A team that builds Mars rovers needs a five-axis robotic arm. It must set four supplied instruments, one at a time, against rocks ahead of the rover: a grinder, a microscope camera and two spectrometers, together 1.2 kg. Driving alone cannot place them closely enough. Each year two arms fly and two serve as test models on Earth. The team mounts them on its own rovers, and must be able to exchange a drive or an instrument without cutting cables.

The arm is held fast for launch, freed once by an electrical firing pulse, and stowed again for every drive. It works in fine dust, after nights of −100 °C.

The maker is a space-hardware firm with casting, moulding, machining, gear cutting, sheet-metal, welding, bonding, heat treatment, coating and electronics, in house or at suppliers.

| Need | Target or limit |
|---|---|
| Output | 4 a year |
| Price without instruments | under $500,000 |
| Mass with instruments, mount and launch restraint | 7.5 kg |
| Reach ahead of the rover's face, every instrument | 800 mm |
| Sideways sweep | 140° |
| Load at an instrument, outstretched on Earth | 0.5 kg |
| Grinder thrust | 50 N steady, 100 N peak |
| Play at an instrument | ±1.5 mm |
| Change of instrument, clear of the rock | 15 s |
| Launch | 40 g |
| Driving, stowed | 4 g |
| Error accepted when stowing | 3 mm sideways, 1.5 mm in height |
| Supply | 28 V, 1 A a motor; pose held unpowered |
| Rover's plugs | three 69-way micro-D |
| Rover's hook for driving | takes a 5 mm pin |
| Rover's face, mm left/up from a 4 mm dowel | second dowel −80/15; M5 threads 16/−6.5, 16/6, −50/15.5, −66/15.5; M6 clearance holes −190, −158, −126/10.5 |

# The design

**1. What loads the arm**

Three cases matter.
- Earth test: outstretched with 0.5 kg, the elevation joint needs an estimated 29.9 N m. On Mars the same pose needs about 29.9 × 3.71/9.81 = 11 N m, and an estimated 13 when an instrument presses on the rock with 5 N.
- Grinding: 100 N acts at the end of a long lever.
- Launch: I estimate the loaded turret at 2.3 kg. Even folded, with the turret 141 mm from the azimuth axis, 40 g would put 2.3 × 392 × 0.141 = 127 N m on that joint. That is over four times the Earth test's load, so launch loads must bypass the joints.

**2. Four instruments on a turret, and a forearm that folds past the upper arm**

The joints are azimuth, elevation, elbow, wrist and turret. A telescopic boom would also reach, but its long sliding faces would lie in the dust. Rotary joints need only short lip seals.

The links are 350 and 335 mm, and elevation stands 70 mm from azimuth. Folded to 150°, the wrist is 335 × sin 30° = 168 mm from the upper arm's line. The grinder's contact tips reach 156 mm from the turret axis, and the upper tube has a 16 mm radius. In one plane they could touch. The forearm therefore runs 60 mm beside the upper arm, and the turret axis 73 mm beyond that.

**3. One motor unit, two kinds of reduction**

All joints share a 20 mm brushed motor (8 mN m, 32 ohm), an 81.37:1 gearhead, a magnetic detent and an encoder. One unit for five joints serves the price.

- Azimuth, elevation and elbow add a 100:1 strain-wave set. At 45 % efficiency, 8 mN m × 8,137 × 0.45 = 29 N m. Current limits set the peaks at 45 N m, at the elbow too: with the forearm hanging straight down, a 100 N forward push needs 100 × 0.411 = 41 N m there, and 45 if the grinder's lower tip alone takes it. A limit of 36 would end such grinding about 50° below level.
- Wrist and turret add two planetary stages, 1,528:1 in all, for 6 N m rated and 25°/s, with a peak of 9 N m at the turret and 12 at the wrist. The longest instrument change is 265°, or 10.6 s. A strain-wave set there would turn at 5°/s and take 53 s.
- The wrist needs its 12 N m when the grinder's lower tip alone takes the thrust: 100 × 0.116 = 11.6 N m. With 9, the push would end at about 75 N. At 12 N m each planet presses on the last sun with 256 N, which gives about 410 MPa at the tooth's root and 1,700 in contact. Quenched and tempered steel would not bear that contact, so suns and planets are case-hardened, good for about 1,500 MPa lastingly and 2,400 in short peaks. The ring gear sees about 950, and stays 42CrMo4.
- Planetary stages at the elbow would give 12 N m where grinding needs 41.

The elbow uses the shoulder's gear set, bearings, nut and end cap, which saves a second set of bought parts.

| Axis | Demand, N m | Rated / peak, N m | Reduction |
|---|---|---|---|
| Azimuth | 100 N ahead, 66 mm off axis: 6.6 | 29 / 45 | gear bears 36 repeated, 70 momentary |
| Elevation | 29.9 on Earth | 29 / 45 | same |
| Elbow | 41 grinding, forearm straight down | 29 / 45 | same |
| Wrist | 100 N × 116 mm on the lower tip, with weight: about 12 | 6 / 12 | two planetary stages |
| Turret | about 1, from the grinding wheel's offset | 6 / 9 | two planetary stages |

The detent holds an estimated 4 mN m × 8,137 = 32.5 N m without power.

**4. Bearings round the gear, in titanium**

The three large joints have two 40 × 50 × 6 angular-contact bearings each. The first of each pair surrounds the gear cup, which keeps the drives short. Over 120 K of cooling, an aluminium housing would squeeze a 50 mm steel ring by about 0.07 mm. Titanium follows steel to about 0.02 mm, so housings and shafts are titanium grade 2.

The wrist's 25 × 32 × 4 bearings stand 29 mm apart between centres. With the grinder turned sideways, 100 N on its lower tip alone, at 116 mm, tilts them with 11.6 N m, which puts 11.6/0.029 = 400 N on each.

Every link flange but the turret's carries torque on two hardened 3 mm pins as well as screws. At the elbow, 45 N m across 17 mm gives 2.6 kN a pin, or 370 MPa in shear. Driven against its stop, the elbow can reach 60 N m with the detent's help. That puts 3.8 kN on the 5 mm stop pin, 4 mm outside the shaft, and bends it to 15,000/12.3 = 1,220 MPa, where a through-hardened pin bears some 1,800. The spool base that it meets holds 5 × 2.1 kN × 0.15 × 30 mm = 47 N m by friction, and the rest by its screws' shanks. Eight M3 hold each circular spline by friction: 8 × 3.1 kN × 0.15 × 22 mm = 82 N m, above the gear's 70.

**5. Tubes for the links, aluminium where bulk counts**

The upper tube is 32 mm across with a 1 mm wall. At 45 N m it sees 45,000/732 = 61 MPa, perhaps three times that beside its pin holes, against a yield of about 275. The forearm tube is 25 mm across with a 1.5 mm wall, and sees 45,000/614 = 73 MPa, or 220 beside its pin holes. With a 1 mm wall it would be 45,000/435 = 103 MPa, and three times that is above the yield.

Shoulder bracket, turret cross, turret foot and T-bar are 7075 aluminium; grade 2 titanium would be too weak or too heavy there.

**6. Over 200 conductors for five drives and four instruments**

Nine flat strips carry 23 traces each, 207 in all. Six strips cross the wrist, 1.2 mm thick together. As 0.5 mm round wires they would make a rope about 7 mm thick. Three turns need 21 mm, and the wrist drum has 13.5 mm between hub and wall.

The strips roll in a flat tray at azimuth, loop round a guide ring at elevation, and coil in spools at the other joints. Bands hold them under the tubes. Each ends in a 25-way plug at its drive or instrument, so that either can be exchanged. The camera's socket sits behind the microscope, and a short lead joins it to the two plugs of the camera's electronics.

**7. Held for launch, caught for driving**

Two lugs under the turret stand between three cheeks on the base, with a 6 mm pin through each. A horn sits on a third, fixed pin. One cable holds both sprung pins in. When a cutter severs it, the springs draw them back 12 mm and azimuth swings the turret free. At 42 g, 5 % above the limit, I estimate 5.3 kN on one lug, which bends its pin to about 550 MPa; the pins are quenched and tempered 42CrMo4.

Resetting this lock for each drive would need another actuator. Azimuth instead swings a T-bar into a flared channel, and a 5 mm pin near the elbow rests in the rover's hook.

**8. Touching rock without overrunning**

Every instrument has a sprung contact that trips switches. The grinder's two tips seat on a titanium hoop, 6 mm ahead of the withdrawn teeth. The hoop takes the preload, and the switches do not.

**Making, for four arms a year**
- Housings, shafts, caps and rings: turned, then milled or drilled. At this number a casting pattern would not repay itself.
- Most brackets, the cross, foot and tray: milled from plate or block, with corner radii for the cutter.
- Tubes: sawn from drawn stock, bonded and pinned in a jig.
- Planetary gears: hobbed or broached steel, with 0.01 mm of backlash a gear; suns and planets case-hardened, then lapped.
- Flat lids, the iron spectrometer's side plates and the hoop: laser-cut.
- Bought: motors, gearheads, strain-wave sets, bearings, seals, potentiometers, heaters, connectors, switches and cutter. Instrument units are supplied.

**Assembly and service**
1. Build each motor unit on its end cap.
2. Stack bearings and spacers on the shaft, tighten the nut, and fit stack, gears and motor unit into the housing.
3. Join azimuth drive, base and lock; add the elevation drive on its bracket, then the tray.
4. Add upper arm, forearm and wrist.
5. Lay the strips from the base outward, and close the split spool covers of elbow and wrist round them.
6. Add the turret and lead the strips, plugs and all, through its deck. Close the turret's spool, fit the instruments, and close the turret from below with its foot.

For service, a drive or instrument is unplugged at its own connector.

**Check against the brief**

The larger shoulder gear and motor that full thrust farther out would take are not in the model that follows. The team's three answers, on that, on the firing plug and on a second cutter, hold up its release.

| Target | Verdict |
|---|---|
| 4 a year | Met by process choice: no casting or moulding tools |
| Price | Not costed; the common motor unit, shared gear set and stock-cut pieces serve it |
| 7.5 kg | Met: 6.4 kg |
| Reach 800 mm | Met: 906 mm with the camera's probe, the shortest |
| Sweep 140° | Met: 160° |
| 0.5 kg on Earth | Missed by 0.9 N m on continuous torque; within the 45 N m peak. With this load the control rests the elevation motor on its detent for as long as it has run, which heats it like a steady 29.9 × √0.5 = 21 N m |
| Thrust 50/100 N | Missed in some poses, see below. With the lower tip alone on the rock, elbow and wrist need their whole peaks of 45 and 12 N m; the efficiencies behind these are estimates, so both torques have to be measured before release |
| Play ±1.5 mm | To be tested; estimated ±0.9 mm from wrist and turret gears together |
| Change in 15 s | Met: 10.6 s unloaded |
| Launch 40 g | To be tested |
| Driving 4 g | To be tested; the channel's lips see about 20 MPa |
| Stowing error | Met: 3.5 mm sideways, 2 mm in height |
| 28 V, 1 A | Met with the drivers' current limits, 0.38 A or less a joint; the wrist takes the most, for its 12 N m (14.3 mN m at the motor, at 38 mN m per A). Without them a stall draws 28/32 = 0.88 A at room temperature, and more in a cold motor |
| Pose held unpowered | To be tested: an estimated 32.5 against 29.9 N m on Earth |
| Plugs, hook, mounting face | Met for the three plugs, the hook and the face: built to the given sizes. The cutter's firing pair needs a fourth, two-pin plug, apart from the motors' leads and with its socket shorted until then, so that no stray current fires the cutter: can the team's rover provide it? |
| Exchange without cutting | Met: every strip ends in a 25-way nano-D, 14.6 mm wide. The turret drive's housing has the tightest way, a cable slot of 17 × 4.5 mm; the last plug and the four strips beside it take 3.2 + 4 × 0.2 = 4.0 mm of its height. The 23.5 mm plugs of the camera's electronics could not pass it, and stay on their short lead |
| Dust, −100 °C nights | To be tested; five lip seals, and a 4 W heater on each gearhead |

Trade-offs, of which I accept only the turret's shared exchange and its stops; the others stay open, and in the first the thrust is missed:
- Pushing down or sideways, the shoulder gives 100 N only to 45/100 = 0.45 m from its axes, and 50 N steadily to 29/50 = 0.58 m, apart from help by the arm's weight. Pushing forward on low rock, the weight works against it and takes an estimated 5 N m, which leaves 100 N to (45 − 5)/100 = 0.40 m below the elevation axis, and 50 N steadily to (29 − 5)/50 = 0.48 m. More would take a larger gear and motor, and add mass: does the team need full thrust farther out?
- The turret's position sensor is wired to the wrist drive, so the two are exchanged together.
- The 45 N m peak of shoulder and elbow exceeds the gear's 36 N m repeated rating, so it is for occasional use. How many such peaks grinding brings in the arm's life has to be worked out against the gear maker's limit.
- Starting the Earth load against the detent, as after each pause, takes 12.17 of the 12.35 mN m that the current limit allows. The detent's torque is an estimate, so this start has to be tested.
- The shoulder bearings' centres are only 8 mm apart; their stiffness against tilt needs testing. A tilting 45 N m puts up to 45/0.008 = 5.6 kN on each, and less as their contact angle widens the base. The turret's, 7 mm apart, take up to 100 × 0.078/0.007 = 1.1 kN from the lower tip. Both loads have to be worked out with the real contact angle against the static ratings; wider spacers would lower them.
- The turret stops at ±175°, so azimuth must make up 5° to point the X-ray head straight ahead.
- One cutter frees both launch pins, with no second way to release them. If it fails, the arm stays locked. A second cutter on the cable, with its own firing pair, is not in the model: does the team require it?

design.py (build123d, millimetres) builds the pieces and their assembly, and ends with product, the parts list, where each made piece names the folder of its shop programs. Its other words: bodies: what moves as one, the first standing still; joins: how the copies of a body hold; joints: a tree, each at 0 in the pose drawn; stops: copies that meet at the end of a range; couples: gears, screws, belts and cables; springs: their two ends; cables: drawn only; order: each copy with the way it comes from, and how far; show: about six seconds of the product at work; stands: false if it is held, hung or bolted down; mounted: what a wall, door or bench holds; part_of: the larger machine; yearly: how many are made in a year; spec: the ratings, loads, sizes and flows of such a product; drives: what moves each axis; tools: tool points with their payload. Part 1 of 4:

FILE: design.py
"""Five-axis instrument arm of a Mars Exploration Rover, with its four tools and its launch lock."""

from collections import defaultdict
from math import acos, asin, cos, degrees, radians, sin, tan
from types import SimpleNamespace as Sizes

from build123d import *

# Shoulder bracket, turret cross, turret foot and T-bar are of 7075, since grade 2 would be too weak or too heavy

# Axes and links
HEIGHT = 115.8  # of the elevation axis, with the turret's lowest point at 0
BASE_TURN = -40  # the rover's heading, from the plane of the arm
SHOULDER_OFFSET, UPPER_LENGTH, FORE_LENGTH, TOOL_DROP = 70, 350, 335, 76
UPPER_ANGLE, FORE_ANGLE = 50, -45
ELEVATION_Y, UPPER_Y, FORE_Y, TURRET_Y = 6, 67, 7, -66
AZIMUTH_Z, TURRET_DRIVE_DROP = -4, 57
RANGE = {"azimuth": (-130, 30), "elevation": (-65, 5), "elbow": (-45, 245), "wrist": (-125, 215), "turret": (-175, 175)}

# Fits and threads
FIT, BOND, PRESS, LEAD = 0.04, 0.2, 0.06, 0.3  # play of a pilot and of a bonded seat, interference of a press fit, lead-in chamfer
PITCH = {1.6: 0.35, 2: 0.4, 2.5: 0.45, 3: 0.5, 4: 0.7, 5: 0.8, 6: 1.0}
CLEAR = {1.6: 1.8, 2: 2.4, 2.5: 2.9, 3: 3.4, 4: 4.5, 5: 5.5}  # ISO 273 medium
HEAD = {1.6: 3.0, 2: 3.8, 2.5: 4.5, 3: 5.5, 4: 7.0}  # ISO 4762
KEY = {1.6: 1.5, 2: 1.5, 2.5: 2.0, 3: 2.5, 4: 3.0}
FINE = 0.5  # pitch of bearing nuts and clamp rings
TIGHT, SLIP = 0.02, 0.02  # the holes of loaded pins are reamed so much under size on one side of a joint, and over size on the other
PIN = 3  # hardened pins, in pairs: each pair carries its joint's peak torque even without the screws' friction
NIP = 0.05  # gap under a bearing cap, whose spigot is faced to suit its bearings; the screws clamp the outer rings and then close it
CAP_GAP = 0.3  # between an end cap and the housing's rim; it stays open, so that the cap bears on the circular spline alone
# Screws are of A286, 1100 MPa, tightened to 2.1 kN (M2.5), 3.1 kN (M3) and 5.5 kN (M4). Every screw, nut, stud and ring is locked with epoxy

# Motor unit, the same at every joint; z = 0 is the gearhead's face, the motor lies below
GEARHEAD = Sizes(d=30, length=24, pilot=16, front_pcd=23, rear_pcd=26, shaft=4, flat=1.5, shoulder=3.5, tip=7.4, ratio=81.37)
MOTOR = Sizes(d=20, rear=-48, nose=10, shaft=2, shaft_end=-53.3)
DETENT = Sizes(d=16, bore=9, length=10.5, screw_pcd=12.4, star=8.4, star_z=(-52.4, -48.6), magnet=(4, 3), magnet_z=-50.7, gap=0.25)
ENCODER = Sizes(d=6, thick=2.5, spacer=1, cup=7.5, seat=1.5)  # its magnet gives about 80 mT at the sensor, which needs 30
MOTOR_COVER = Sizes(d=22, wall=0.8, flange=32, flange_t=1.5, step=-57, cap=19, tip=-64, entry=-61.2, grommet=3, socket_r=13, socket_angle=60)
BOARD_T = 1.0

# Strain-wave drives, all of size 14
LARGE = Sizes(od=54, top=30, pad=34, spline=50, spline_t=6, throat=38, pcd=44, m=3, cup=35.6, cup_end=23.5, boss=23, boss_t=2.4, boss_bore=11,
              boss_pcd=17, boss_m=4, pin_pcd=18.5, clamp=(24.5, 2), room=37, bearing=(40, 50, 6), first=13, gap=2, seal=(43, 48), end=31.5)
ELBOW = Sizes(**vars(LARGE) | dict(top=35.5, gap=9, seal=(24, 29), end=63, flange=66, flange_pcd=60, flange_screws=(60, 120, 240, 300, 0),
                                   drum=82, dog=5, entry=180, cover_screws=(45, 135), ears=49, ear_t=7.5))
CAP_T, PAD_WIDTH, SEAL_T, NUT_T = 3, 32, 2.5, 2.5
ELBOW_SCREWS = [(x, y) for x in (-11, 11) for y in (-21, 21)]  # a straight driver passes the tube and the shoulder fitting
ELBOW_PINS = [(0, y) for y in (-21, 21)]
PAD_SCREWS, PAD_PINS = [(y, z) for y in (-12, 12) for z in (7, 21)], [(y, 14) for y in (-12, 12)]
PAIR = (30, 210)  # where the two pins stand on a bolt circle
OUTPUT = Sizes(pcd=33, pilot=26, plate=6.5, leg=8, neck=27, stop=5, stop_r=30.5, lug_r=33, lug_angle=24)  # shoulder outputs
SIDE_POT = Sizes(r=36, angle=50, ear=(22, 25), d=13, module=0.5, face=2.5, azimuth=(96, 48), elevation=(112, 32))
CLAMP = Sizes(y=-7.3, length=19, thick=4, screws=14, nip=0.1)  # squeezes the strips on to the shoulder bracket and the base bracket
GUIDE = Sizes(d=64, z=(19, 30), gap=(124, 262), screws=(105, 15, -80))

# Planetary drives of wrist and turret
PLANETARY = Sizes(module=0.4, sun=18, planet=21, ring=60, face=5, pin=3, pin_angle=15, first=-1.5, second=6.8, barrel=29, flange=41, pcd=34.5, hexagon=5,
                  backlash=0.01, play=0.03)  # of each gear, and of a planet on its pin: 0.45 degrees in all at the output, or 0.6 each way at a tool
WRIST = Sizes(od=38.5, waist=35, top=50.5, bearing=(25, 32, 4), first=14, gap=25, seal=(24, 29), end=78,
              flange=50.6, flange_pcd=46, flange_screws=(30, 150, 210, 330), drum=60, dog=4, entry=225, cover_screws=(30, 150), turns=3)
TURRET = Sizes(waist=36, top=31.5, bearing=(25, 32, 4), first=14, gap=3, seal=(24, 29), end=32,
               pilot=42, flange=58, flange_z=(8, 11), flange_pcd=52, collar=45.6, collar_z=24, flat=22, drum=60, drum_z=14.5, stop=2.5, stop_r=20.5,
               entry=90, cover_screws=(45, 135), way_r=24.5, turns=5)
FEET = Sizes(width=58, length=20, sole=21, thick=4, screws=[(x, y) for x in (-25, 25) for y in (-6, 6)])  # of the wrist housing
OUTPUT_TURN = 45  # both planetary outputs in their housings
NECK = Sizes(d=24, pcd=17, pilot=10, bore=7)  # link flange of elbow, wrist and turret
SPOOL = Sizes(floor=4, depth=24, skirt=2, wall=1, hub=31, eye=31.6, groove=13, cross_pin=6.8, lug=(16, 23), lug_high=4.5, entry_z=17.5)
RING_POT = Sizes(inner=47, outer=55, high=5.8, flat=1.5, hub=1.8, peg=2, pegs=(0, 150))  # the first peg lies under the track's dead band

# Tubes and their fittings
UPPER = Sizes(d=32, wall=1, boss=34, thick=33, ball=43, waist=35, seam=50, far_seam=70, spigot=22, bore=27, recess=27, floor=5, pcd=19, m=4)
FORE = Sizes(d=25, wall=1.5, boss=29, thick=26, ball=36.5, waist=30, seam=38, spigot=20, bore=19, recess=23.5, floor=5, pcd=17, m=3)
STOW_PIN = Sizes(d=5, length=50, at=43)  # rests in the rover's hook for driving; behind the elbow
BANDS = {"upper": (80, 145, 210, 275), "fore": (112, 204), "collar": (46.5, 288.5)}
BRUSH = Sizes(at=148, roll=16, out=41.5, tilt=30, post=6, saddle=17.4, d=18, high=12)

STRIP = Sizes(width=8, thick=0.2)  # flat flexible strip: 23 traces in two layers at 0.6 pitch
STRIP_D, LEAD_D = 1.0, 0.5
NANO = Sizes(length=14.6, high=3.2, deep=4, screws=11.94, shell=(9.1, 2.1))  # 25-way nano-D, MIL-DTL-32139
MICRO_15 = Sizes(length=23.5, high=7.8, screws=18.16, shell=(12.2, 4.7), body=(13.4, 6.8))  # 15-way micro-D, MIL-DTL-83513
MICRO_69 = Sizes(length=44, high=8.9, screws=38.48, shell=(32.6, 5.8), body=(33.6, 7.8))  # 69-way micro-D
FLANGE_T = 2.4  # of a micro-D
NOTCH, DECK_SLOT = (10.4, 3.6), (17, 4.5)  # in the seams of the spool covers, and in the turret's deck, which a nano-D passes beside four strips

# Base, in the rover's frame: x ahead, y to its left, z from the elevation axis
BRACKET_T, BEAM_TOP = 7, 38  # the bracket lies behind lock and drum
TRAY = Sizes(r=44, loop_r=55, loop_y=-60, top=49.5, wall=1.5, seat=4, screws=(-6, -34, -70))
LOCK = Sizes(x=-18, y=-134, z=31, front=-11, bottom=15, top=37.5, ears=48, block=23, pitch=20, slot=9, floor=24.5, pin=6, tail=7, tip=14.6, stroke=12,
             yoke=(48, 52), end=76, face=-13, cable=(-29, 26.5), cutter=8, cutter_z=44, tail_play=0.2,
             screws=((60.5, 22.5), (66, 24.5)), block_screws=[(y, z) for y in (-18.5, 18.5) for z in (20, 33)])
BLOCK_PINS = Sizes(d=4, length=12, at=((-10, 20), (10, 33)))  # keep the cutter block in line with the lock brackets
FIXED_PIN = Sizes(d=6, seat=11, gap=2, pad=10)
BULKHEAD = Sizes(y=10, width=46, wall=2, tab=4, bottom=-49, plugs=(-15, -28, -41), screws=(-5, 18), clamp_y=30.5)
CHANNEL = Sizes(y=-200, x=(-5, 7), width=20, floor=7.5, lip=2, play=(3, 4), flare=22, flare_x=2, screws=12.7)
FIRING_Y = -178

# Turret and tools; on a tool, z points out from its seat and y up
CROSS = Sizes(width=68, top=32.5, deck=27, bottom=-36, wall=4, pilot=40, screws=20, corner=30)
FOOT = Sizes(thick=5, bore=36, cap_pcd=41, rail_y=-26.5, rail_screws=(-18, 0, 18), lug_y=28.5, lug_middle=7, lug=5, eye=11, drop=24.5, rib=(50, 5),
             m=4, sunk=1.5)
T_BAR = Sizes(end=26, x=20, thick=6, rail=8, stem=4, head=(11, 2.5), drop=28, root=18, skew=23, horn=(-22.5, -17.5), horn_d=10)
XRAY = Sizes(d=70, length=92, head=53, ring_pcd=46, rows=(5, 18.5), screws=(30, 150, 270), back=10,
             nose=49, face=88, sleeve=(78, 95.5), travel=3, room=31, hinge=(14, 85.8), door_pin=38.4)
IRON = Sizes(width=50, high=46, start=9, end=99, cheek=36, boss=36, travel=1.5)
GRINDER = Sizes(d=70, length=72, shoulder=79, nose=56, front=91, post_x=31.5, hoop_z=108.5, hoop_t=4, apex=39.5, head_z=94, head_end=102.8, face=114,
                spigot=43, pcd=47.5, wheel_y=11, brush_y=-9, brush=16, gears=(19, 21), feed=13, bristles=1, tip=7.5, travel=2, leads=25)
CAMERA = Sizes(shelf=-30, cheek=27.5, box=(67, 69, 34), box_y=-9, box_z=16, back=8, front=59, cover_y=21, probe=3)

UP, DOWN, X, Y = Vector(0, 0, 1), Vector(0, 0, -1), Vector(1, 0, 0), Vector(0, 1, 0)
EIGHT, SIX, FOUR, THREE = range(0, 360, 45), range(0, 360, 60), range(45, 360, 90), range(0, 360, 120)
CUT = Mode.SUBTRACT


def polar(r, angle, z=0.0):
    return Vector(r * cos(radians(angle)), r * sin(radians(angle)), z)


def around(pcd, angles, z):
    return [polar(pcd / 2, a, z) for a in angles]


def square(half, z):
    return [(x, y, z) for x in (-half, half) for y in (-half, half)]


def lands(drive):
    """Shoulder diameters for the inner and the outer rings of a drive's bearings."""
    bore, outside, _ = drive.bearing
    return bore + 0.3 * (outside - bore), outside - 0.3 * (outside - bore)


def stack_top(drive):
    return drive.first + 2 * drive.bearing[2] + drive.gap


def stop_angles(joint, pins, r):
    """Where the hard stops of a joint stand: its range, widened by the radii of the pins that meet."""
    low, high = RANGE[joint]
    return low - degrees(asin(pins / r)), high + degrees(asin(pins / r))


# Sketches
def profile(*corners):
    """Half section of a turned piece through (diameter, z); a third number chamfers that corner."""
    spots, points = [Vector(c[0] / 2, c[1]) for c in corners], []
    for k, corner in enumerate(corners):
        sides = (spots[k - 1], spots[(k + 1) % len(spots)])
        points += [spots[k] + (s - spots[k]).normalized() * corner[2] for s in sides] if len(corner) > 2 else [spots[k]]
    return Plane.XZ * Face(Wire.make_polygon(points))


def outline(*corners):
    """A polygon through (x, y); a third number rounds that corner."""
    face = Face(Wire.make_polygon([tuple(c)[:2] for c in corners]))
    for x, y, r in (c for c in corners if isinstance(c, tuple) and len(c) > 2):
        face = face.fillet_2d(r, [face.vertices().sort_by_distance((x, y, 0))[0]])
    return face if face.normal_at().Z > 0 else -face


def sector(r, start, end):
    arc = Edge.make_three_point_arc(polar(r, start), polar(r, (start + end) / 2), polar(r, end))
    return Face(Wire([Edge.make_line((0, 0), polar(r, start)), arc, Edge.make_line(polar(r, end), (0, 0))]))


def teeth(module, count, tip=1.0, root=1.25, backlash=0.04):
    """Outline of a 20 degree involute spur gear with a tooth on +x."""
    pitch = module * count / 2
    base = pitch * cos(radians(20))

    def half(r):
        roll = acos(min(base / r, 1))
        return 90 / count + degrees(tan(radians(20)) - radians(20) - tan(roll) + roll - backlash / 2 / pitch)

    low, high, edges = pitch - root * module, pitch + tip * module, []
    foot = max(base, low)
    for k in range(count):
        at = k * 360 / count
        left, right = ([polar(r, at + s * half(r)) for r in (foot, (foot + high) / 2, high)] for s in (-1, 1))
        edges += [Edge.make_three_point_arc(*left), Edge.make_line(left[2], right[2]), Edge.make_three_point_arc(*right[::-1])]
        edges += [Edge.make_line(polar(low, at + s * half(low)), flank[0]) for s, flank in ((-1, left), (1, right)) if foot > low]
        edges.append(Edge.make_line(polar(low, at + half(low)), polar(low, at + 360 / count - half(low))))
    return Face(Wire(edges))


def corners_near(sketch, *points):
    return [sketch.vertices().sort_by_distance(Vector(p))[0] for p in points]


# Features, added to the part that is being built
def raise_(sketch, start, end, plane=Plane.XY, mode=Mode.ADD):
    extrude(plane.offset(start) * sketch, amount=end - start, dir=plane.z_dir, mode=mode)


def disc(d, start, end, at=(0, 0), plane=Plane.XY, mode=Mode.ADD):
    raise_(Pos(*tuple(at)[:2]) * Face(Wire.make_circle(d / 2)), start, end, plane, mode)


def block(xs, ys, zs, r=0, plane=Plane.XY, mode=Mode.ADD):
    corners = [(xs[0], ys[0]), (xs[1], ys[0]), (xs[1], ys[1]), (xs[0], ys[1])]
    raise_(outline(*[(*c, r) if r else c for c in corners]), *zs, plane, mode)


def sleeve(bore, d, start, end, lead=0.0):
    edge = (lead,) if lead else ()
    revolve(profile((bore, start, *edge), (d, start, *edge), (d, end, *edge), (bore, end, *edge)), Axis.Z)


def mouths(points, way):
    """Places at the points, with z out of the face; no way means radially outward."""
    return [Plane(p, z_dir=way or Vector(p.X, p.Y)).location for p in map(Vector, points)]


def drill(points, way, d, depth):
    with Locations(*mouths(points, way)):
        Cylinder(d / 2, depth, align=(Align.CENTER, Align.CENTER, Align.MAX), mode=CUT)


def tap(points, way, m, depth):
    """Blind tapped holes: the thread, and the core hole that runs on below it."""
    drill(points, way, m, depth)
    drill(points, way, m - PITCH[m], depth + 2 * PITCH[m])


def countersink(points, way, m, depth):
    drill(points, way, CLEAR[m], depth)
    with Locations(*mouths(points, way)):
        Cone(m / 2, 1.12 * m, 0.62 * m, align=(Align.CENTER, Align.CENTER, Align.MAX), mode=CUT)


def spanner_slots(d, zs):
    block((-d, d), (-1.25, 1.25), zs, mode=CUT)


def d_shell(size, grow=0.0):
    """The D that keys a connector."""
    x, y = size[0] / 2 + grow, size[1] / 2 + grow
    return outline(*[(s * (x - 0.36 * y * (t < 0)), t * y, 0.4 * y) for s, t in ((-1, 1), (-1, -1), (1, -1), (1, 1))])


def rounded(size, r, zs, at=(0, 0), plane=Plane.XY, mode=Mode.ADD):
    block((at[0] - size[0] / 2, at[0] + size[0] / 2), (at[1] - size[1] / 2, at[1] + size[1] / 2), zs, r, plane, mode)


def flatted(zs, play=0.0, mode=Mode.ADD):
    """The gearhead's shaft with its flat, or a hole for it."""
    with BuildSketch() as s:
        Circle((GEARHEAD.shaft - play) / 2)
        with Locations((GEARHEAD.flat - play / 2 + 1, 0)):
            Rectangle(2, GEARHEAD.shaft, mode=CUT)
    raise_(s.sketch, *zs, mode=mode)


# The motor unit
def make_gearhead_case():
    g = GEARHEAD
    with BuildPart() as p:
        revolve(profile((MOTOR.nose, -g.length), (g.d, -g.length, LEAD), (g.d, 0, LEAD), (g.pilot - FIT, 0), (g.pilot - FIT, 2, LEAD), (6, 2), (6, -7),
                        (22, -7), (22, -20), (MOTOR.nose, -20)), Axis.Z)
        drill(around(g.front_pcd, FOUR, 0), UP, 2.5, 6)
        drill(around(g.rear_pcd, THREE, -g.length), DOWN, 2, 5)
    return p.part


def make_gearhead_carrier():
    # The three planet carriers and the output shaft are drawn as one
    g = GEARHEAD
    with BuildPart() as p:
        for z in (-19.5, -15.3, -11.1):
            disc(21.6, z, z + 4)
        disc(12, -16, -8)
        disc(6 - FIT, -8, g.shoulder)
        flatted((g.shoulder, g.tip), FIT)
        disc(5.2, -20, -15.4, mode=CUT)
        drill([(0, 0, g.tip)], UP, 2, 5.5)
    return p.part


def make_gearhead_sun():
    with BuildPart() as p:
        sleeve(MOTOR.shaft, 5, -19.5, -15.6)
    return p.part


def make_motor_stator():
    """Case, brush cover and the core magnet that stands inside the winding."""
    front, core, wall = -GEARHEAD.length, MOTOR.rear + 8, MOTOR.rear + 5
    with BuildPart() as p:
        revolve(profile((MOTOR.shaft + FIT, MOTOR.rear), (MOTOR.d, MOTOR.rear, LEAD), (MOTOR.d, front), (MOTOR.nose, front), (MOTOR.nose, front + 3.5),
                        (MOTOR.shaft + FIT, front + 3.5), (MOTOR.shaft + FIT, core), (14, core), (14, front - 2), (17.6, front - 2), (17.6, wall),
                        (MOTOR.shaft + FIT, wall)), Axis.Z)
        drill(around(DETENT.screw_pcd, (0, 180), MOTOR.rear), DOWN, 1.6, 4.7)
    return p.part


def make_motor_rotor():
    """Double-ended shaft with the ironless bell winding."""
    back, front = MOTOR.rear + 5.1, MOTOR.rear + 7.9
    with BuildPart() as p:
        revolve(profile((0, MOTOR.shaft_end), (MOTOR.shaft, MOTOR.shaft_end), (MOTOR.shaft, back), (17, back), (17, -27), (14.6, -27), (14.6, front),
                        (MOTOR.shaft, front), (MOTOR.shaft, -16), (0, -16)), Axis.Z)
    return p.part


def make_detent_star():
    """Four iron poles that the magnets hold with an estimated 4 mN m; the outstretched arm turns the motor back with 1.5 on Earth."""
    with BuildPart() as p:
        sleeve(MOTOR.shaft + 0.05, DETENT.star, *DETENT.star_z)
        drill(around(10, range(0, 360, 90), MOTOR.rear), UP, 5, DETENT.length)
    return p.part


def make_detent_ring():
    """Carries the four detent magnets and the encoder board."""
    with BuildPart() as p:
        sleeve(DETENT.bore, DETENT.d, MOTOR.rear - DETENT.length, MOTOR.rear, 0.2)
        drill(around(DETENT.screw_pcd, range(0, 360, 90), MOTOR.rear), UP, CLEAR[1.6], DETENT.length)
        drill(around(DETENT.d, FOUR, DETENT.magnet_z), None, DETENT.magnet[0] + 0.1, 4.5)
    return p.part


def make_detent_magnet():
    with BuildPart() as p:
        disc(DETENT.magnet[0], 0, DETENT.magnet[1])
    return p.part


def make_lead_sleeve():
    with BuildPart() as p:
        sleeve(0.9, CLEAR[1.6] - 0.1, MOTOR.rear - DETENT.length + 1.5, MOTOR.rear)
    return p.part


MAGNET_Z = DETENT.star_z[0] - ENCODER.spacer


def make_magnet_cup():
    """Centres the encoder's magnet, and keeps it off the iron star."""
    with BuildPart() as p:
        sleeve(MOTOR.shaft + 0.05, ENCODER.cup, MAGNET_Z - ENCODER.seat, DETENT.star_z[0])
        drill([(0, 0, MAGNET_Z - ENCODER.seat)], DOWN, ENCODER.d + 0.1, ENCODER.seat)
    return p.part


def make_encoder_magnet():
    with BuildPart() as p:
        disc(ENCODER.d, MAGNET_Z - ENCODER.thick, MAGNET_Z)
    return p.part


def make_encoder_board():
    with BuildPart() as p:
        disc(DETENT.d + 0.8, 0, BOARD_T)
        drill(around(DETENT.screw_pcd, (0, 180), BOARD_T), UP, CLEAR[1.6], BOARD_T)
    return p.part


def make_heater():
    with BuildPart() as p:
        sleeve(GEARHEAD.d + 0.06, GEARHEAD.d + 0.46, 1 - GEARHEAD.length, -4)
    return p.part


def make_thermistor():
    with BuildPart() as p:
        revolve(profile((GEARHEAD.d + 0.5, -16), (GEARHEAD.d + 3, -16), (GEARHEAD.d + 3, -11), (GEARHEAD.d + 0.5, -11)), Axis.Z, 16)
    return p.part


def make_motor_cover():
    c, face = MOTOR_COVER, -GEARHEAD.length
    with BuildPart() as p:
        revolve(profile((0, c.tip), (c.cap, c.tip, 0.5), (c.cap, c.step), (c.d, c.step + 2), (c.d, face - c.flange_t), (c.flange, face - c.flange_t),
                        (c.flange, face), (c.d - 2 * c.wall, face, LEAD), (c.d - 2 * c.wall, c.step + 2.4), (c.cap - 2 * c.wall, c.step + 0.4),
                        (c.cap - 2 * c.wall, c.tip + 1), (0, c.tip + 1)), Axis.Z)
        drill(around(GEARHEAD.rear_pcd, THREE, face), UP, CLEAR[2], c.flange_t)
        drill([(0, c.cap / 2, c.entry)], Y, c.grommet, 2)
    return p.part


# Bearings and what sets them
def make_outer_ring(drive):
    bore, d, width = drive.bearing
    with BuildPart() as p:
        sleeve(lands(drive)[1], d, 0, width, 0.15)
        with Locations((0, 0, width / 2)):
            Torus((bore + d) / 4, 0.14 * (d - bore) + 0.02, mode=CUT)
    return p.part


def make_inner_ring(drive):
    # The caged balls are drawn as one hoop on the inner ring
    bore, d, width = drive.bearing
    with BuildPart() as p:
        sleeve(bore, lands(drive)[0], 0, width, 0.15)
        with Locations((0, 0, width / 2)):
            Torus((bore + d) / 4, 0.14 * (d - bore))
    return p.part


def make_inner_spacer(drive):
    with BuildPart() as p:
        sleeve(drive.bearing[0] + 0.1, lands(drive)[0], 0, drive.gap)
    return p.part


def make_outer_spacer(drive):
    with BuildPart() as p:
        sleeve(lands(drive)[1], drive.bearing[1] - 0.1, 0, drive.gap)
    return p.part


def make_bearing_nut(drive):
    with BuildPart() as p:
        sleeve(drive.bearing[0], drive.bearing[0] + 4, 0, NUT_T)
        spanner_slots(drive.bearing[0], (NUT_T - 0.8, NUT_T))
    return p.part


def make_seal(drive):
    """Spring-loaded PTFE lip seal, drawn free: seat and shaft squeeze its section from 3 to 2.5."""
    bore, d = drive.seal
    with BuildPart() as p:
        revolve(profile((bore + 0.6, 0), (d + 0.36, 0, 0.2), (d + 0.36, SEAL_T), (d - 1.4, SEAL_T), (d - 1.4, 0.9), (bore + 1.6, 0.9),
                        (bore + 0.6, SEAL_T), (bore - 0.6, SEAL_T), (bore - 0.6, 1.8)), Axis.Z)
    return p.part


def make_shoulder_clamp_ring():
    start, end = stack_top(LARGE), LARGE.top + 1
    with BuildPart() as p:
        revolve(profile((lands(LARGE)[1], start), (LARGE.bearing[1] + 1, start, LEAD), (LARGE.bearing[1] + 1, end), (LARGE.seal[1], end, LEAD),
                        (LARGE.seal[1], start + 0.8), (lands(LARGE)[1], start + 0.8)), Axis.Z)
        spanner_slots(LARGE.od, (end - 0.7, end))
    return p.part


def make_turret_clamp_ring():
    start, end, seat = stack_top(TURRET), TURRET.top, stack_top(TURRET) + 3
    with BuildPart() as p:
        revolve(profile((lands(TURRET)[1], start), (TURRET.bearing[1] + 1, start, LEAD), (TURRET.bearing[1] + 1, end), (NECK.d + 2, end), (NECK.d + 2, seat + SEAL_T),
                        (TURRET.seal[1], seat + SEAL_T), (TURRET.seal[1], seat), (lands(TURRET)[1], seat - 0.4)), Axis.Z)
        spanner_slots(TURRET.waist, (end - 0.5, end))
    return p.part


# Strain-wave drives
def make_circular_spline(g):
    with BuildPart() as p:
        revolve(profile((g.cup + 0.1, 0), (g.spline - FIT, 0), (g.spline - FIT, g.spline_t, LEAD), (g.throat - 0.4, g.spline_t), (g.throat - 0.4, g.spline_t + 2),
                        (g.cup + 0.1, g.spline_t + 2)), Axis.Z)
        drill(around(g.pcd, EIGHT, 0), DOWN, CLEAR[g.m], g.spline_t)
    return p.part


def make_flexspline(g):
    floor = g.cup_end - g.boss_t
    with BuildPart() as p:
        revolve(profile((g.cup - 1.2, 0.4), (g.cup, 0.4), (g.cup, g.spline_t + 2), (g.cup - 0.4, g.spline_t + 3), (g.cup - 0.4, floor + 0.5), (g.boss - FIT, floor + 0.5),
                        (g.boss - FIT, g.cup_end, 0.2), (g.boss_bore, g.cup_end), (g.boss_bore, floor), (g.cup - 1.2, floor)), Axis.Z)
        drill(around(g.boss_pcd, SIX, floor), DOWN, CLEAR[g.boss_m], g.boss_t)
        drill(around(g.pin_pcd, PAIR, floor), DOWN, PIN + SLIP, g.boss_t)
    return p.part


def make_cup_clamp(g):
    """Spreads the screws' force over the flexspline's boss, and keeps their heads off its diaphragm."""
    (d, thick), floor = g.clamp, g.cup_end - g.boss_t
    with BuildPart() as p:
        revolve(profile((NECK.bore, floor - thick), (d, floor - thick), (d, floor, (d - g.boss) / 2), (g.boss_bore - FIT, floor),
                        (g.boss_bore - FIT, floor + 1.5, LEAD), (NECK.bore, floor + 1.5)), Axis.Z)
        drill(around(g.boss_pcd, SIX, floor), UP, CLEAR[g.boss_m], thick)
    return p.part


def make_wave_generator(g):
    start = GEARHEAD.shoulder - CAP_T
    with BuildPart() as p:
        disc(g.cup - 9, start, start + 4)
        sleeve(g.cup - 10, g.cup - 1.3, start, start + g.spline_t, LEAD)
        flatted((0, g.spline_t), mode=CUT)
    return p.part


def make_end_cap(d, spigot, back, seat, front, pcd, angles, m):
    """Carries the gearhead and clamps the fixed gear ring into the housing."""
    with BuildPart() as p:
        revolve(profile((GEARHEAD.pilot, back, LEAD), (d, back, 0.5), (d, seat), (spigot - FIT, seat), (spigot - FIT, front, LEAD), (GEARHEAD.pilot, front)), Axis.Z)
        drill(around(pcd, angles, front), UP, CLEAR[m], front - back)
        countersink(around(GEARHEAD.front_pcd, FOUR, front), UP, 2.5, front - back)
    return p.part


def make_shoulder_end_cap():
    return make_end_cap(LARGE.od, LARGE.spline, -CAP_T, -1 - CAP_GAP, 0, LARGE.pcd, EIGHT, LARGE.m)


def gear_chamber(g, *mouth):
    """Seats of the circular spline and the bearings, with the tapped ledge between them."""
    ledge, land, seat = g.spline_t + 4, lands(g)[1], g.bearing[1]
    revolve(profile((0, -1), (g.spline + 2 * LEAD, -1), (g.spline, LEAD - 1), (g.spline, g.spline_t), (g.throat, g.spline_t), (g.throat, ledge),
                    (land + 0.6, ledge), (land + 0.6, g.first), (seat, g.first), *mouth, (0, g.top)), Axis.Z, mode=CUT)
    drill(around(g.pcd, EIGHT, g.spline_t), DOWN, g.m, 4)


def make_shoulder_housing(side):
    """side: 1 puts the potentiometer's ear on +y (azimuth), -1 on -y (elevation)."""
    g, seat, pot = LARGE, LARGE.bearing[1], polar(SIDE_POT.r, side * (180 - SIDE_POT.angle))
    with BuildPart() as p:
        with BuildSketch(Plane.XY.offset(-1)) as barrel:
            Circle(g.od / 2)
            Rectangle(g.pad, PAD_WIDTH, align=(Align.MAX, Align.CENTER))
            fillet(corners_near(barrel, (-g.od / 2.5, PAD_WIDTH / 2), (-g.od / 2.5, -PAD_WIDTH / 2)), 8)
        extrude(amount=g.top + 1)
        with BuildSketch(Plane.XY.offset(SIDE_POT.ear[0])) as ear:
            Circle(g.od / 2)
            add(outline((0, 0), (-g.pad, side * PAD_WIDTH / 2), (pot.X - 6, pot.Y + side * 9.4, 7), (0, side * 20)))
            fillet(corners_near(ear, polar(g.od / 2, side * 110)), 3.5)
        extrude(amount=SIDE_POT.ear[1] - SIDE_POT.ear[0])
        gear_chamber(g, (seat, g.top - 4), (seat + 1, g.top - 4), (seat + 1, g.top))
        drill([pot + UP * SIDE_POT.ear[1]], UP, 6.1, 3)
        tap([(-g.pad, y, z) for y, z in PAD_SCREWS], -X, 4, 6.5)
        drill([(-g.pad, y, z) for y, z in PAD_PINS], -X, PIN - TIGHT, 5.6)
        drill([(-OUTPUT.stop_r, 0, g.top)], UP, OUTPUT.stop - TIGHT, 12.3)
    return p.part


def make_elbow_housing():
    """Its pad has two ears, which the elbow fitting is screwed to."""
    g, seat, blend = ELBOW, ELBOW.bearing[1], 5.5
    throat = polar(g.od / 2 + blend, degrees(acos((g.ear_t + blend - g.pad) / (g.od / 2 + blend))))
    with BuildPart() as p:
        with BuildSketch(Plane.XY.offset(-1)):
            add(outline((0, 0), throat, (-g.pad, throat.Y), (-g.pad, -throat.Y), (throat.X, -throat.Y)))
            Rectangle(2 * g.pad, g.ears, mode=Mode.INTERSECT)
            with Locations(throat, (throat.X, -throat.Y)):
                Circle(blend, mode=CUT)
            Circle(g.od / 2)
        extrude(amount=g.top - 2)
        with BuildSketch(Plane.XY.offset(g.top - 3)) as flange:
            Circle(g.flange / 2)
            Rectangle(g.pad, g.ears, align=(Align.MAX, Align.CENTER))
            fillet(corners_near(flange, *[(x, s * g.ears / 2) for x in (-22, -g.pad) for s in (-1, 1)]), 6.5)
        extrude(amount=3 - NIP)
        gear_chamber(g, (seat, g.top - NIP - LEAD), (seat + 2 * (LEAD + NIP), g.top))
        drill(around(g.flange_pcd, g.flange_screws, g.top), UP, CLEAR[2.5], 3)
        tap([(-g.pad, y, PAD_WIDTH / 2 + x) for x, y in ELBOW_SCREWS], -X, 3, 5)
        drill([(-g.pad, y, PAD_WIDTH / 2 + x) for x, y in ELBOW_PINS], -X, PIN - TIGHT, 4.6)
    return p.part


def cup_seat(g):
    """The corners of an output shaft's hollow, from its closed floor round the flexspline to its threaded rim."""
    rim = g.first - NUT_T
    return (0, g.cup_end), (g.boss, g.cup_end), (g.boss, g.cup_end - 0.8), (g.room, g.cup_end - 0.8), (g.room, rim), (g.bearing[0], rim, LEAD)


def make_shoulder_shaft():
    g, web = LARGE, LARGE.cup_end + 5.7
    with BuildPart() as p:
        revolve(profile(*cup_seat(g), (g.bearing[0], stack_top(g)), (g.seal[0], stack_top(g)), (g.seal[0], g.end, 0.5), (OUTPUT.pilot, g.end, LEAD),
                        (OUTPUT.pilot, web), (0, web)), Axis.Z)
        drill(around(g.boss_pcd, SIX, web), UP, g.boss_m, web - g.cup_end)
        drill(around(OUTPUT.pcd, SIX, g.end), UP, 3, 9)
        drill(around(g.pin_pcd, PAIR, web), UP, PIN - TIGHT, web - g.cup_end)
        drill(around(OUTPUT.pcd, PAIR, g.end), UP, PIN - TIGHT, 5.6)
    return p.part


def neck_end(g, pilot):
    """The corners of a shaft's link flange, its pilot and its bore, which is blind so that no dust passes the seal."""
    tip, floor = g.end + pilot, stack_top(g) + 2
    return (NECK.d, g.end, 0.5), (NECK.pilot - FIT, g.end), (NECK.pilot - FIT, tip, LEAD), (NECK.bore, tip), (NECK.bore, floor), (0, floor)


def link_flange(g):
    tap(around(NECK.pcd, SIX, g.end), UP, 3, 6)
    if g is TURRET:
        drill(around(NECK.pcd, PAIR[:1], g.end), UP, 2, 4.5)
    else:
        drill(around(NECK.pcd, PAIR, g.end), UP, PIN - TIGHT, 6.1)


def make_elbow_shaft():
    g, shoulder = ELBOW, stack_top(ELBOW)
    with BuildPart() as p:
        revolve(profile(*cup_seat(g), (g.bearing[0], shoulder), (lands(g)[0], shoulder), (lands(g)[0], shoulder + 1.2), (NECK.d, shoulder + 1.2),
                        *neck_end(g, 9)), Axis.Z)
        tap(around(g.boss_pcd, SIX, g.cup_end), DOWN, g.boss_m, 7)
        drill(around(g.pin_pcd, PAIR, g.cup_end), DOWN, PIN - TIGHT, 6.3)
        link_flange(g)
        drill([(NECK.d / 2, 0, g.top + SPOOL.cross_pin)], X, g.dog - TIGHT, NECK.d)
    return p.part


def output_plate(z):
    """Pilot, bolt circle and pin holes of a plate that sits on a shoulder shaft at z."""
    revolve(profile((0, z - 2), (OUTPUT.pilot - FIT, z - 2, LEAD), (OUTPUT.pilot - FIT, z), (0, z)), Axis.Z)
    drill(around(OUTPUT.pcd, SIX, z + OUTPUT.plate), UP, CLEAR[3], OUTPUT.plate)
    drill(around(OUTPUT.pcd, PAIR, z + OUTPUT.plate), UP, PIN + SLIP, OUTPUT.plate)


def make_shoulder_bracket():
    """Sits on the azimuth shaft and carries the elevation drive; the ends of its rim are the azimuth stops."""
    z, face = AZIMUTH_Z + LARGE.end, SHOULDER_OFFSET - LARGE.pad
    low, high = stop_angles("azimuth", OUTPUT.stop / 2, OUTPUT.stop_r)
    start, end = BASE_TURN - 180 - low, BASE_TURN + 180 - high
    back, ys = face - OUTPUT.leg, (ELEVATION_Y - 1, ELEVATION_Y + LARGE.top)
    with BuildPart() as p:
        with BuildSketch(Plane.XY.offset(z)) as plate:
            Circle(23)
            add(sector(OUTPUT.lug_r, start, end))
            add(outline((back, ys[0]), (face, ys[0]), (face, ys[1]), (back, ys[1]), (14, 20)))
            add(outline((back, -ys[1]), (face, -ys[1]), (face, ys[0]), (back, ys[0], 2.2)), mode=CUT)
            fillet(corners_near(plate, polar(23, start), polar(23, end), polar(OUTPUT.lug_r, 53)), 2.2)
        extrude(amount=OUTPUT.plate)
        block((back, face), ys, (-PAD_WIDTH / 2 - 1, z))
        output_plate(z)
        disc(20, z - 2, z + OUTPUT.plate, mode=CUT)
        screws = [(back, ELEVATION_Y + along, across) for across, along in PAD_SCREWS]
        drill(screws, -X, CLEAR[4], OUTPUT.leg)
        drill(screws, -X, 7.5, OUTPUT.leg - 3)
        drill([(face, ELEVATION_Y + along, across) for across, along in PAD_PINS], X, PIN + SLIP, OUTPUT.leg)
        tap([CLAMP_AT + Y * s * CLAMP.screws / 2 for s in (-1, 1)], X, 2, 4.8)
    return p.part


CLAMP_AT = Vector(SHOULDER_OFFSET - LARGE.pad - OUTPUT.leg, CLAMP.y, AZIMUTH_Z + LARGE.end + OUTPUT.plate / 2)
CLAMP_GAP = 8 * STRIP.thick - CLAMP.nip  # all strips but the azimuth's


def make_harness_clamp():
    c, ys = CLAMP, (-OUTPUT.plate / 2, OUTPUT.plate / 2)
    with BuildPart() as p:
        block((-c.length / 2, c.length / 2), ys, (0, c.thick), 1)
        rounded((STRIP.width + 0.6, OUTPUT.plate), 0, (0, CLAMP_GAP), mode=CUT)
        drill(around(c.screws, (0, 180), 0), DOWN, CLEAR[2], c.thick)
    return p.part


def make_lead_grommet():
    hole = MOTOR_COVER.grommet
    with BuildPart() as p:
        revolve(profile((hole - 1, -1), (hole - FIT, -1, 0.2), (hole - FIT, 0), (hole + 1.4, 0), (hole + 1.4, 0.5), (hole - 1, 0.5)), Axis.Z)
    return p.part


def make_flat_grommet(size, r, length, lip):
    """Slit rubber that fills a notch or slot, and grips the five or six strips that pass it."""
    with BuildPart() as p:
        rounded(size, r, (-length, 0))
        rounded((size[0] + 2 * lip, size[1] + 2 * lip), r, (0, 0.5))
        rounded((STRIP.width + 0.2, 5 * STRIP.thick - CLAMP.nip), 0, (-length, 1), mode=CUT)
    return p.part


def make_elevation_hub():
    """Joins the elevation shaft to the upper arm; its two lugs are the elevation stops."""
    z, end = LARGE.end, UPPER_Y - UPPER.thick / 2 - ELEVATION_Y
    low, high = (UPPER_ANGLE + 180 + a for a in stop_angles("elevation", OUTPUT.stop / 2, OUTPUT.stop_r))
    with BuildPart() as p:
        with BuildSketch(Plane.XY.offset(z)) as plate:
            Circle(22)
            add([sector(OUTPUT.lug_r, low - OUTPUT.lug_angle, low), sector(OUTPUT.lug_r, high, high + OUTPUT.lug_angle)])
            fillet(corners_near(plate, *around(44, (low - OUTPUT.lug_angle, low, high, high + OUTPUT.lug_angle), 0)), 3.5)
        extrude(amount=OUTPUT.plate)
        output_plate(z)
        revolve(profile((0, z), (OUTPUT.neck - FIT, z), (OUTPUT.neck - FIT, end, LEAD), (NECK.pilot - FIT, end), (NECK.pilot - FIT, end + 4, LEAD), (0, end + 4)), Axis.Z)
        disc(NECK.bore, z - 2, end + 4, mode=CUT)
        tap(around(UPPER.pcd, SIX, end), UP, UPPER.m, 8.2)
        drill(around(UPPER.pcd, PAIR, end), UP, PIN - TIGHT, 6.1)
    return p.part


def make_pot_wheel(joint):
    """Drives a shoulder potentiometer; the azimuth wheel also carries the hub of the harness loop."""
    with BuildPart() as p:
        raise_(teeth(SIDE_POT.module, getattr(SIDE_POT, joint)[0]), 0, SIDE_POT.face)
        if joint == "azimuth":
            sleeve(18, 20 - FIT, -2, 0)
            sleeve(18, 20, SIDE_POT.face, 14.5)
        disc(18 if joint == "azimuth" else OUTPUT.neck, 0, SIDE_POT.face, mode=CUT)
        drill(around(OUTPUT.pcd, SIX, SIDE_POT.face), UP, CLEAR[3], SIDE_POT.face)
    return p.part


def make_pot_pinion(joint):
    with BuildPart() as p:
        raise_(teeth(SIDE_POT.module, getattr(SIDE_POT, joint)[1]), 0, SIDE_POT.face)
        disc(9, SIDE_POT.face, 6.5)
        disc(3, 0, 6.5, mode=CUT)
        drill([(4.5, 0, 4.5)], X, 2, 4)
    return p.part


def make_side_pot_case():
    ear = SIDE_POT.ear[0]
    with BuildPart() as p:
        revolve(profile((0, ear - 12), (SIDE_POT.d, ear - 12, 0.5), (SIDE_POT.d, ear), (6, ear), (6, ear + 6.8), (3, ear + 6.8), (3, ear - 4), (10, ear - 4),
                        (10, ear - 7), (0, ear - 7)), Axis.Z)
    return p.part


def make_side_pot_shaft():
    with BuildPart() as p:
        disc(9.6, SIDE_POT.ear[0] - 6.9, SIDE_POT.ear[0] - 4.1)
        disc(3 - FIT, SIDE_POT.ear[0] - 5, LARGE.end + OUTPUT.plate + 6.5)
    return p.part


def make_guide_ring():
    """The harness loops round it on its way over the elevation joint."""
    with BuildPart() as p:
        sleeve(LARGE.od + 0.2, GUIDE.d, *GUIDE.z, 0.8)
        raise_(sector(GUIDE.d, *GUIDE.gap), *GUIDE.z, mode=CUT)
        drill(around(GUIDE.d, GUIDE.screws, sum(GUIDE.z) / 2), None, 3, 6)
    return p.part


# Planetary drives
ORBIT = PLANETARY.module * (PLANETARY.sun + PLANETARY.planet)
PLANET_ANGLES = [a + PLANETARY.pin_angle for a in THREE]
FEET_Z = TURRET_Y - (FORE_Y - FORE.thick / 2 - WRIST.end)


def make_planetary_end_cap():
    return make_end_cap(PLANETARY.flange, 30, -5, -2.5, -1.7, PLANETARY.pcd, SIX, 2)


def ring_teeth():
    return teeth(PLANETARY.module, PLANETARY.ring, tip=1.25, root=0.9, backlash=-PLANETARY.backlash)


def make_ring_gear():
    g, end = PLANETARY, PLANETARY.second + PLANETARY.face
    with BuildPart() as p:
        revolve(profile((0, -1.7), (30, -1.7), (30, -2.5), (g.flange, -2.5), (g.flange, 0), (g.barrel - FIT, 0), (g.barrel - FIT, end, LEAD), (0, end)), Axis.Z)
        raise_(ring_teeth(), -2, end, mode=CUT)
        drill(around(g.pcd, SIX, 0), UP, CLEAR[2], 2.5)
    return p.part


def make_planet():
    with BuildPart() as p:
        raise_(teeth(PLANETARY.module, PLANETARY.planet, backlash=PLANETARY.backlash), 0, PLANETARY.face)
        disc(PLANETARY.pin + PLANETARY.play, 0, PLANETARY.face, mode=CUT)
    return p.part


def make_first_sun():
    with BuildPart() as p:
        raise_(teeth(PLANETARY.module, PLANETARY.sun, backlash=PLANETARY.backlash), 0, PLANETARY.face)
        flatted((0, PLANETARY.face), mode=CUT)
    return p.part


def make_second_sun():
    with BuildPart() as p:
        raise_(teeth(PLANETARY.module, PLANETARY.sun, backlash=PLANETARY.backlash), 0, PLANETARY.face)
        disc(6, -0.3, 0)
        with BuildSketch(Plane.XY.offset(-0.3)):
            RegularPolygon((PLANETARY.hexagon + PRESS) / 2, 6, major_radius=False)
        extrude(amount=-2.8)
    return p.part


def make_carrier():
    start, end = PLANETARY.first + PLANETARY.face + 0.2, PLANETARY.second - 0.3
    with BuildPart() as p:
        with BuildSketch(Plane.XY.offset(start)):
            Circle(11)
            RegularPolygon(PLANETARY.hexagon / 2, 6, major_radius=False, mode=CUT)
        extrude(amount=end - start)
        drill(around(ORBIT, THREE, end), UP, PLANETARY.pin - TIGHT, end - start)
    return p.part


def make_carrier_shaft(g):
    """Output shaft of wrist or turret; its inner end carries the last planets."""
    start, thread = PLANETARY.second + PLANETARY.face + 0.2, stack_top(g) + NUT_T + 0.2
    with BuildPart() as p:
        revolve(profile((0, start), (lands(g)[0], start), (lands(g)[0], g.first), (g.bearing[0], g.first), (g.bearing[0], thread, LEAD), (NECK.d, thread),
                        *neck_end(g, 9 if g is WRIST else 3.5)), Axis.Z)
        disc(9, start, stack_top(g) - 3, mode=CUT)
        drill(around(ORBIT, PLANET_ANGLES, start), DOWN, PLANETARY.pin - TIGHT, 7.4)
        link_flange(g)
        if g is WRIST:
            low, high = g.first + 6, stack_top(g) - 6
            revolve(profile((17, low), (g.od, low), (g.od, high), (17, high)), Axis.Z, mode=CUT)
            drill([(NECK.d / 2, 0, g.top + SPOOL.cross_pin)], X, g.dog - TIGHT, NECK.d)
    return p.part


def make_wrist_housing():
    g, (start, end) = WRIST, (FEET_Z - FEET.length / 2, FEET_Z + FEET.length / 2)
    with BuildPart() as p:
        revolve(profile((0, 0), (g.od, 0), (g.od, end), (g.waist, end), (g.waist, g.top - 3), (g.flange, g.top - 3), (g.flange, g.top - NIP),
                        (0, g.top - NIP)), Axis.Z)
        with BuildSketch(Plane.XY.offset(start)) as feet:
            Circle(g.od / 2)
            with Locations((0, FEET.sole - FEET.thick / 2)):
                Rectangle(FEET.width, FEET.thick)
            fillet(corners_near(feet, (9, FEET.sole - FEET.thick), (-9, FEET.sole - FEET.thick)), 4.2)
        extrude(amount=FEET.length)
        revolve(profile((0, 0), (PLANETARY.barrel + 2 * LEAD, 0), (PLANETARY.barrel, LEAD), (PLANETARY.barrel, g.first), (g.bearing[1], g.first),
                        (g.bearing[1], g.top - NIP - LEAD), (g.bearing[1] + 2 * (LEAD + NIP), g.top), (0, g.top)), Axis.Z, mode=CUT)
        tap(around(PLANETARY.pcd, SIX, 0), DOWN, 2, 5.8)
        drill(around(g.flange_pcd, g.flange_screws, g.top), UP, CLEAR[2.5], 3)
        drill([(x, FEET.sole, FEET_Z + y) for x, y in FEET.screws], Y, CLEAR[3], FEET.thick)
    return p.part


def deck_slot(zs):
    rounded(DECK_SLOT, 1.6, zs, (0, TURRET.way_r), mode=CUT)


def pegs(dead_band, z):
    """The two pegs that centre and clock a ring potentiometer's track."""
    return around((RING_POT.inner + RING_POT.outer) / 2, [dead_band + a for a in RING_POT.pegs], z)


def cover_screws(g, z, turns=(0, 180), d=0):
    return around(d or g.drum, [g.entry + turn + a for turn in turns for a in g.cover_screws], z)


def make_turret_housing():
    g, (under, over), seat = TURRET, TURRET.flange_z, TURRET.bearing[1]
    with BuildPart() as p:
        revolve(profile((PLANETARY.barrel, 0, LEAD), (g.pilot - FIT, 0, LEAD), (g.pilot - FIT, under), (g.flange, under), (g.flange, over), (g.waist, over),
                        (g.waist, g.collar_z), (g.collar, g.collar_z), (g.collar, g.top, LEAD), (seat + 1, g.top), (seat + 1, stack_top(g) - 1),
                        (seat, stack_top(g) - 1), (seat, g.first), (PLANETARY.barrel, g.first)), Axis.Z)
        tap(around(PLANETARY.pcd, SIX, 0), DOWN, 2, 5.8)
        drill(around(g.flange_pcd, FOUR, over), UP, CLEAR[2.5], over - under)
        deck_slot((under, over))
        block((-g.collar, g.collar), (-g.collar, -g.flat), (g.collar_z, g.top), mode=CUT)  # clocks the potentiometer's wiper
        drill([(g.stop_r, 0, g.top)], UP, g.stop - TIGHT, g.top - g.collar_z)
    return p.part


def make_wrist_bracket():
    """Joins the wrist's feet to the turret shaft; the ends of the groove beneath are the turret stops."""
    g, top = TURRET, TURRET_DRIVE_DROP - FEET.sole
    with BuildPart() as p:
        revolve(profile((NECK.pilot, g.end, LEAD), (g.collar + 0.8, g.end), (g.collar + 0.8, g.end - 4.5), (g.drum - 2 * SPOOL.wall - 0.1, g.end - 4.5, LEAD),
                        (g.drum - 2 * SPOOL.wall - 0.1, top, 1), (NECK.pilot, top)), Axis.Z)
        with BuildSketch(Plane.XY.offset(g.end)):
            low, high = RANGE["turret"]
            SlotArc(Edge.make_three_point_arc(*around(2 * g.stop_r, (low + 0.5, 0, high - 0.5), 0)), g.stop + 0.4)
        extrude(amount=2.2, mode=CUT)
        countersink(around(NECK.pcd, [a + OUTPUT_TURN for a in SIX], top), UP, 3, top - g.end)
        drill(around(NECK.pcd, [PAIR[0] + OUTPUT_TURN], top), UP, 2.05, top - g.end)
        drill(pegs(180, g.end - 4.5), DOWN, RING_POT.peg + 0.1, 2.2)
        tap([(x, y, top) for x, y in FEET.screws], UP, 3, 5)
        tap(cover_screws(g, g.end - 2.4, d=g.drum - 2 * SPOOL.wall), None, 2, 3.6)
    return p.part


# Harness spools
def make_spool_base(g, ends):
    """Clamps the outer rings, holds the seal and is the floor of the spool; the shaft's cross pin meets its lug at the two angles."""
    seat, top, rim = g.bearing[1] - FIT, g.top + SPOOL.floor, g.drum - 2 * SPOOL.wall
    with BuildPart() as p:
        revolve(profile((lands(g)[1], stack_top(g)), (seat, stack_top(g), LEAD), (seat, g.top), (rim - 0.1, g.top), (rim - 0.1, top, 0.5), (NECK.d + 1, top),
                        (NECK.d + 1, g.top + SEAL_T), (g.seal[1], g.top + SEAL_T), (g.seal[1], g.top + 0.45), *[(g.seal[1] + 0.9, g.top)] * (g is ELBOW),
                        (lands(g)[1], g.top)), Axis.Z)
        drill(around(g.flange_pcd, g.flange_screws, top), UP, 2.5, SPOOL.floor)
        with BuildSketch(Plane.XY.offset(top)):
            add(sector(SPOOL.lug[1], ends[1], ends[0] + 360))
            Circle(SPOOL.lug[0], mode=CUT)
            for angle in ends:
                Rectangle(g.drum, g.dog, rotation=angle, mode=CUT)
        extrude(amount=SPOOL.lug_high)
        tap(cover_screws(g, g.top + SPOOL.floor / 2, d=rim), None, 2, 3.8)
        drill(pegs(sum(ends) / 2 + 180, top), UP, RING_POT.peg + 0.1, 2.2)
    return p.part


ELBOW_STOPS = [FORE_ANGLE - UPPER_ANGLE + a for a in RANGE["elbow"]]
WRIST_STOPS = [OUTPUT_TURN + a for a in RANGE["wrist"]]
WIPER_Z = SPOOL.floor + RING_POT.high + 0.05
HUB_LENGTH = ELBOW.end - ELBOW.top - WIPER_Z - RING_POT.hub
TURRET_ENTRY_Z = TURRET.drum_z + SPOOL.wall + NOTCH[0] / 2


def halve(g, entry_z, screw_z):
    """Leaves the half of a drum that lies on +y, with a notch in its seam; two of them close round the wound strips."""
    split(bisect_by=Plane.XZ, keep=Keep.BOTTOM)
    block((g.drum / 2 - 3, g.drum), (0, NOTCH[1]), (entry_z - NOTCH[0] / 2, entry_z + NOTCH[0] / 2), mode=CUT)
    drill(around(g.drum, g.cover_screws, screw_z), None, CLEAR[2], 2)


def make_spool_cover(g):
    start, end, inside = g.top - SPOOL.skirt, g.top + SPOOL.depth, g.drum - 2 * SPOOL.wall
    with BuildPart() as p:
        revolve(profile((inside, start, LEAD), (g.drum, start), (g.drum, end, 0.6), (SPOOL.eye, end, LEAD), (SPOOL.eye, end - SPOOL.wall),
                        (inside, end - SPOOL.wall)), Axis.Z)
        halve(g, g.top + SPOOL.entry_z, g.top + SPOOL.floor / 2)
    return p.part


def make_turret_spool_cover():
    g, inside = TURRET, TURRET.drum - 2 * SPOOL.wall
    with BuildPart() as p:
        revolve(profile((g.collar + 1.4, g.drum_z), (g.drum, g.drum_z, 0.6), (g.drum, g.end - 0.5), (inside, g.end - 0.5, LEAD), (inside, g.drum_z + SPOOL.wall),
                        (g.collar + 1.4, g.drum_z + SPOOL.wall, LEAD)), Axis.Z)
        halve(g, TURRET_ENTRY_Z, g.end - 2.4)
    return p.part


def make_spool_hub():
    """Fills the cover's eye against dust and holds the wiper down; the coil's inner end is potted into its groove."""
    with BuildPart() as p:
        sleeve(NECK.d + 0.05, SPOOL.hub, 0, HUB_LENGTH, LEAD)
        block((SPOOL.groove, SPOOL.hub), (-STRIP.width / 2 - 0.2, STRIP.width / 2 + 0.2), (0, HUB_LENGTH), mode=CUT)
        drill([(-SPOOL.hub / 2, 0, HUB_LENGTH / 2)], -X, 2, SPOOL.hub / 2)
    return p.part


def make_pot_track(high, pegs_z):
    with BuildPart() as p:
        sleeve(RING_POT.inner, RING_POT.outer, 0, high)
        for at in pegs(0, 0):
            disc(RING_POT.peg, pegs_z, pegs_z + 2, at)
    return p.part


def make_pot_wiper(g):
    """Its fork sits astride the shaft's cross pin."""
    pin = SPOOL.cross_pin - WIPER_Z
    with BuildPart() as p:
        sleeve(NECK.d + 0.1, RING_POT.outer - 1, 0, 0.8)
        sleeve(NECK.d + 0.1, SPOOL.hub - 1, pin - 2, RING_POT.hub)
        rounded((g.dog + 0.05, 2 * g.dog), 0, (0, SPOOL.hub), (0, pin - g.dog / 2), Plane.YZ, CUT)
    return p.part

def make_turret_pot_wiper():
    """Its bore has a flat."""
    with BuildPart() as p:
        disc(RING_POT.outer - 1, RING_POT.hub - 0.8, RING_POT.hub)
        disc(TURRET.collar + 2.5, 0, RING_POT.hub)
        with BuildSketch():
            Circle(TURRET.collar / 2 + 0.05)
            with Locations((0, -TURRET.flat - 0.05)):
                Rectangle(TURRET.collar, 5, align=(Align.CENTER, Align.MAX), mode=CUT)
        extrude(amount=RING_POT.hub, mode=CUT)
    return p.part


# Links
def make_tube(link, start, end):
    with BuildPart() as p:
        sleeve(link.d - 2 * link.wall, link.d, start + BOND / 2, end - BOND / 2)
        drill([(0, link.d / 2, z) for z in (start + link.spigot / 2, end - link.spigot / 2)], Y, 3, link.d)
    return p.part


def make_upper_tube():
    return make_tube(UPPER, UPPER.seam, UPPER_LENGTH - UPPER.far_seam)


def make_forearm_tube():
    return make_tube(FORE, FORE.seam, FORE_LENGTH - FORE.seam)


def knuckle_section(link):
    """Half section of a fitting as turned: a ball that tapers to the tube, and the hollow spigot."""
    r, spigot, end, floor = link.ball / 2, (link.d - BOND) / 2 - link.wall, link.seam + link.spigot, link.recess / 2 + 3
    heel, blend = polar(r, -degrees(asin(link.boss / link.ball))), polar(r, 11)
    with BuildSketch(Plane.XZ) as s:
        with BuildLine():
            ThreePointArc(heel, (r, 0), blend)
            Polyline(blend, (link.d / 2, link.waist), (link.d / 2, link.seam), (spigot, link.seam), (spigot, end - 0.5), (spigot - 0.5, end), (link.bore / 2, end),
                     (link.bore / 2, floor), (0, floor), (0, heel.Y), heel)
        make_face()
    return s.sketch


def make_knuckle(link):
    """A tube's end fitting, z along the tube; its flat on -x bolts to the joint's shaft."""
    half = link.thick / 2
    with BuildPart() as p:
        revolve(knuckle_section(link), Axis.Z)
        with BuildSketch(Plane.YZ):
            Circle(link.boss / 2)
            Rectangle(link.boss, link.seam + link.spigot, align=(Align.CENTER, Align.MIN))
        extrude(amount=half, both=True, mode=Mode.INTERSECT)
        drill([(half, 0, 0)], X, link.recess, link.thick - link.floor)
        drill([(-half, 0, 0)], -X, NECK.pilot, link.floor)
        drill([(-half, v.Y, v.X) for v in around(link.pcd, SIX, 0)], -X, CLEAR[link.m], link.floor)
        drill([(-half, -v.Y, v.X) for v in around(link.pcd, PAIR, 0)], -X, PIN + SLIP, link.floor)
        drill([(0, link.d / 2, link.seam + link.spigot / 2)], Y, 3, link.d)
    return p.part
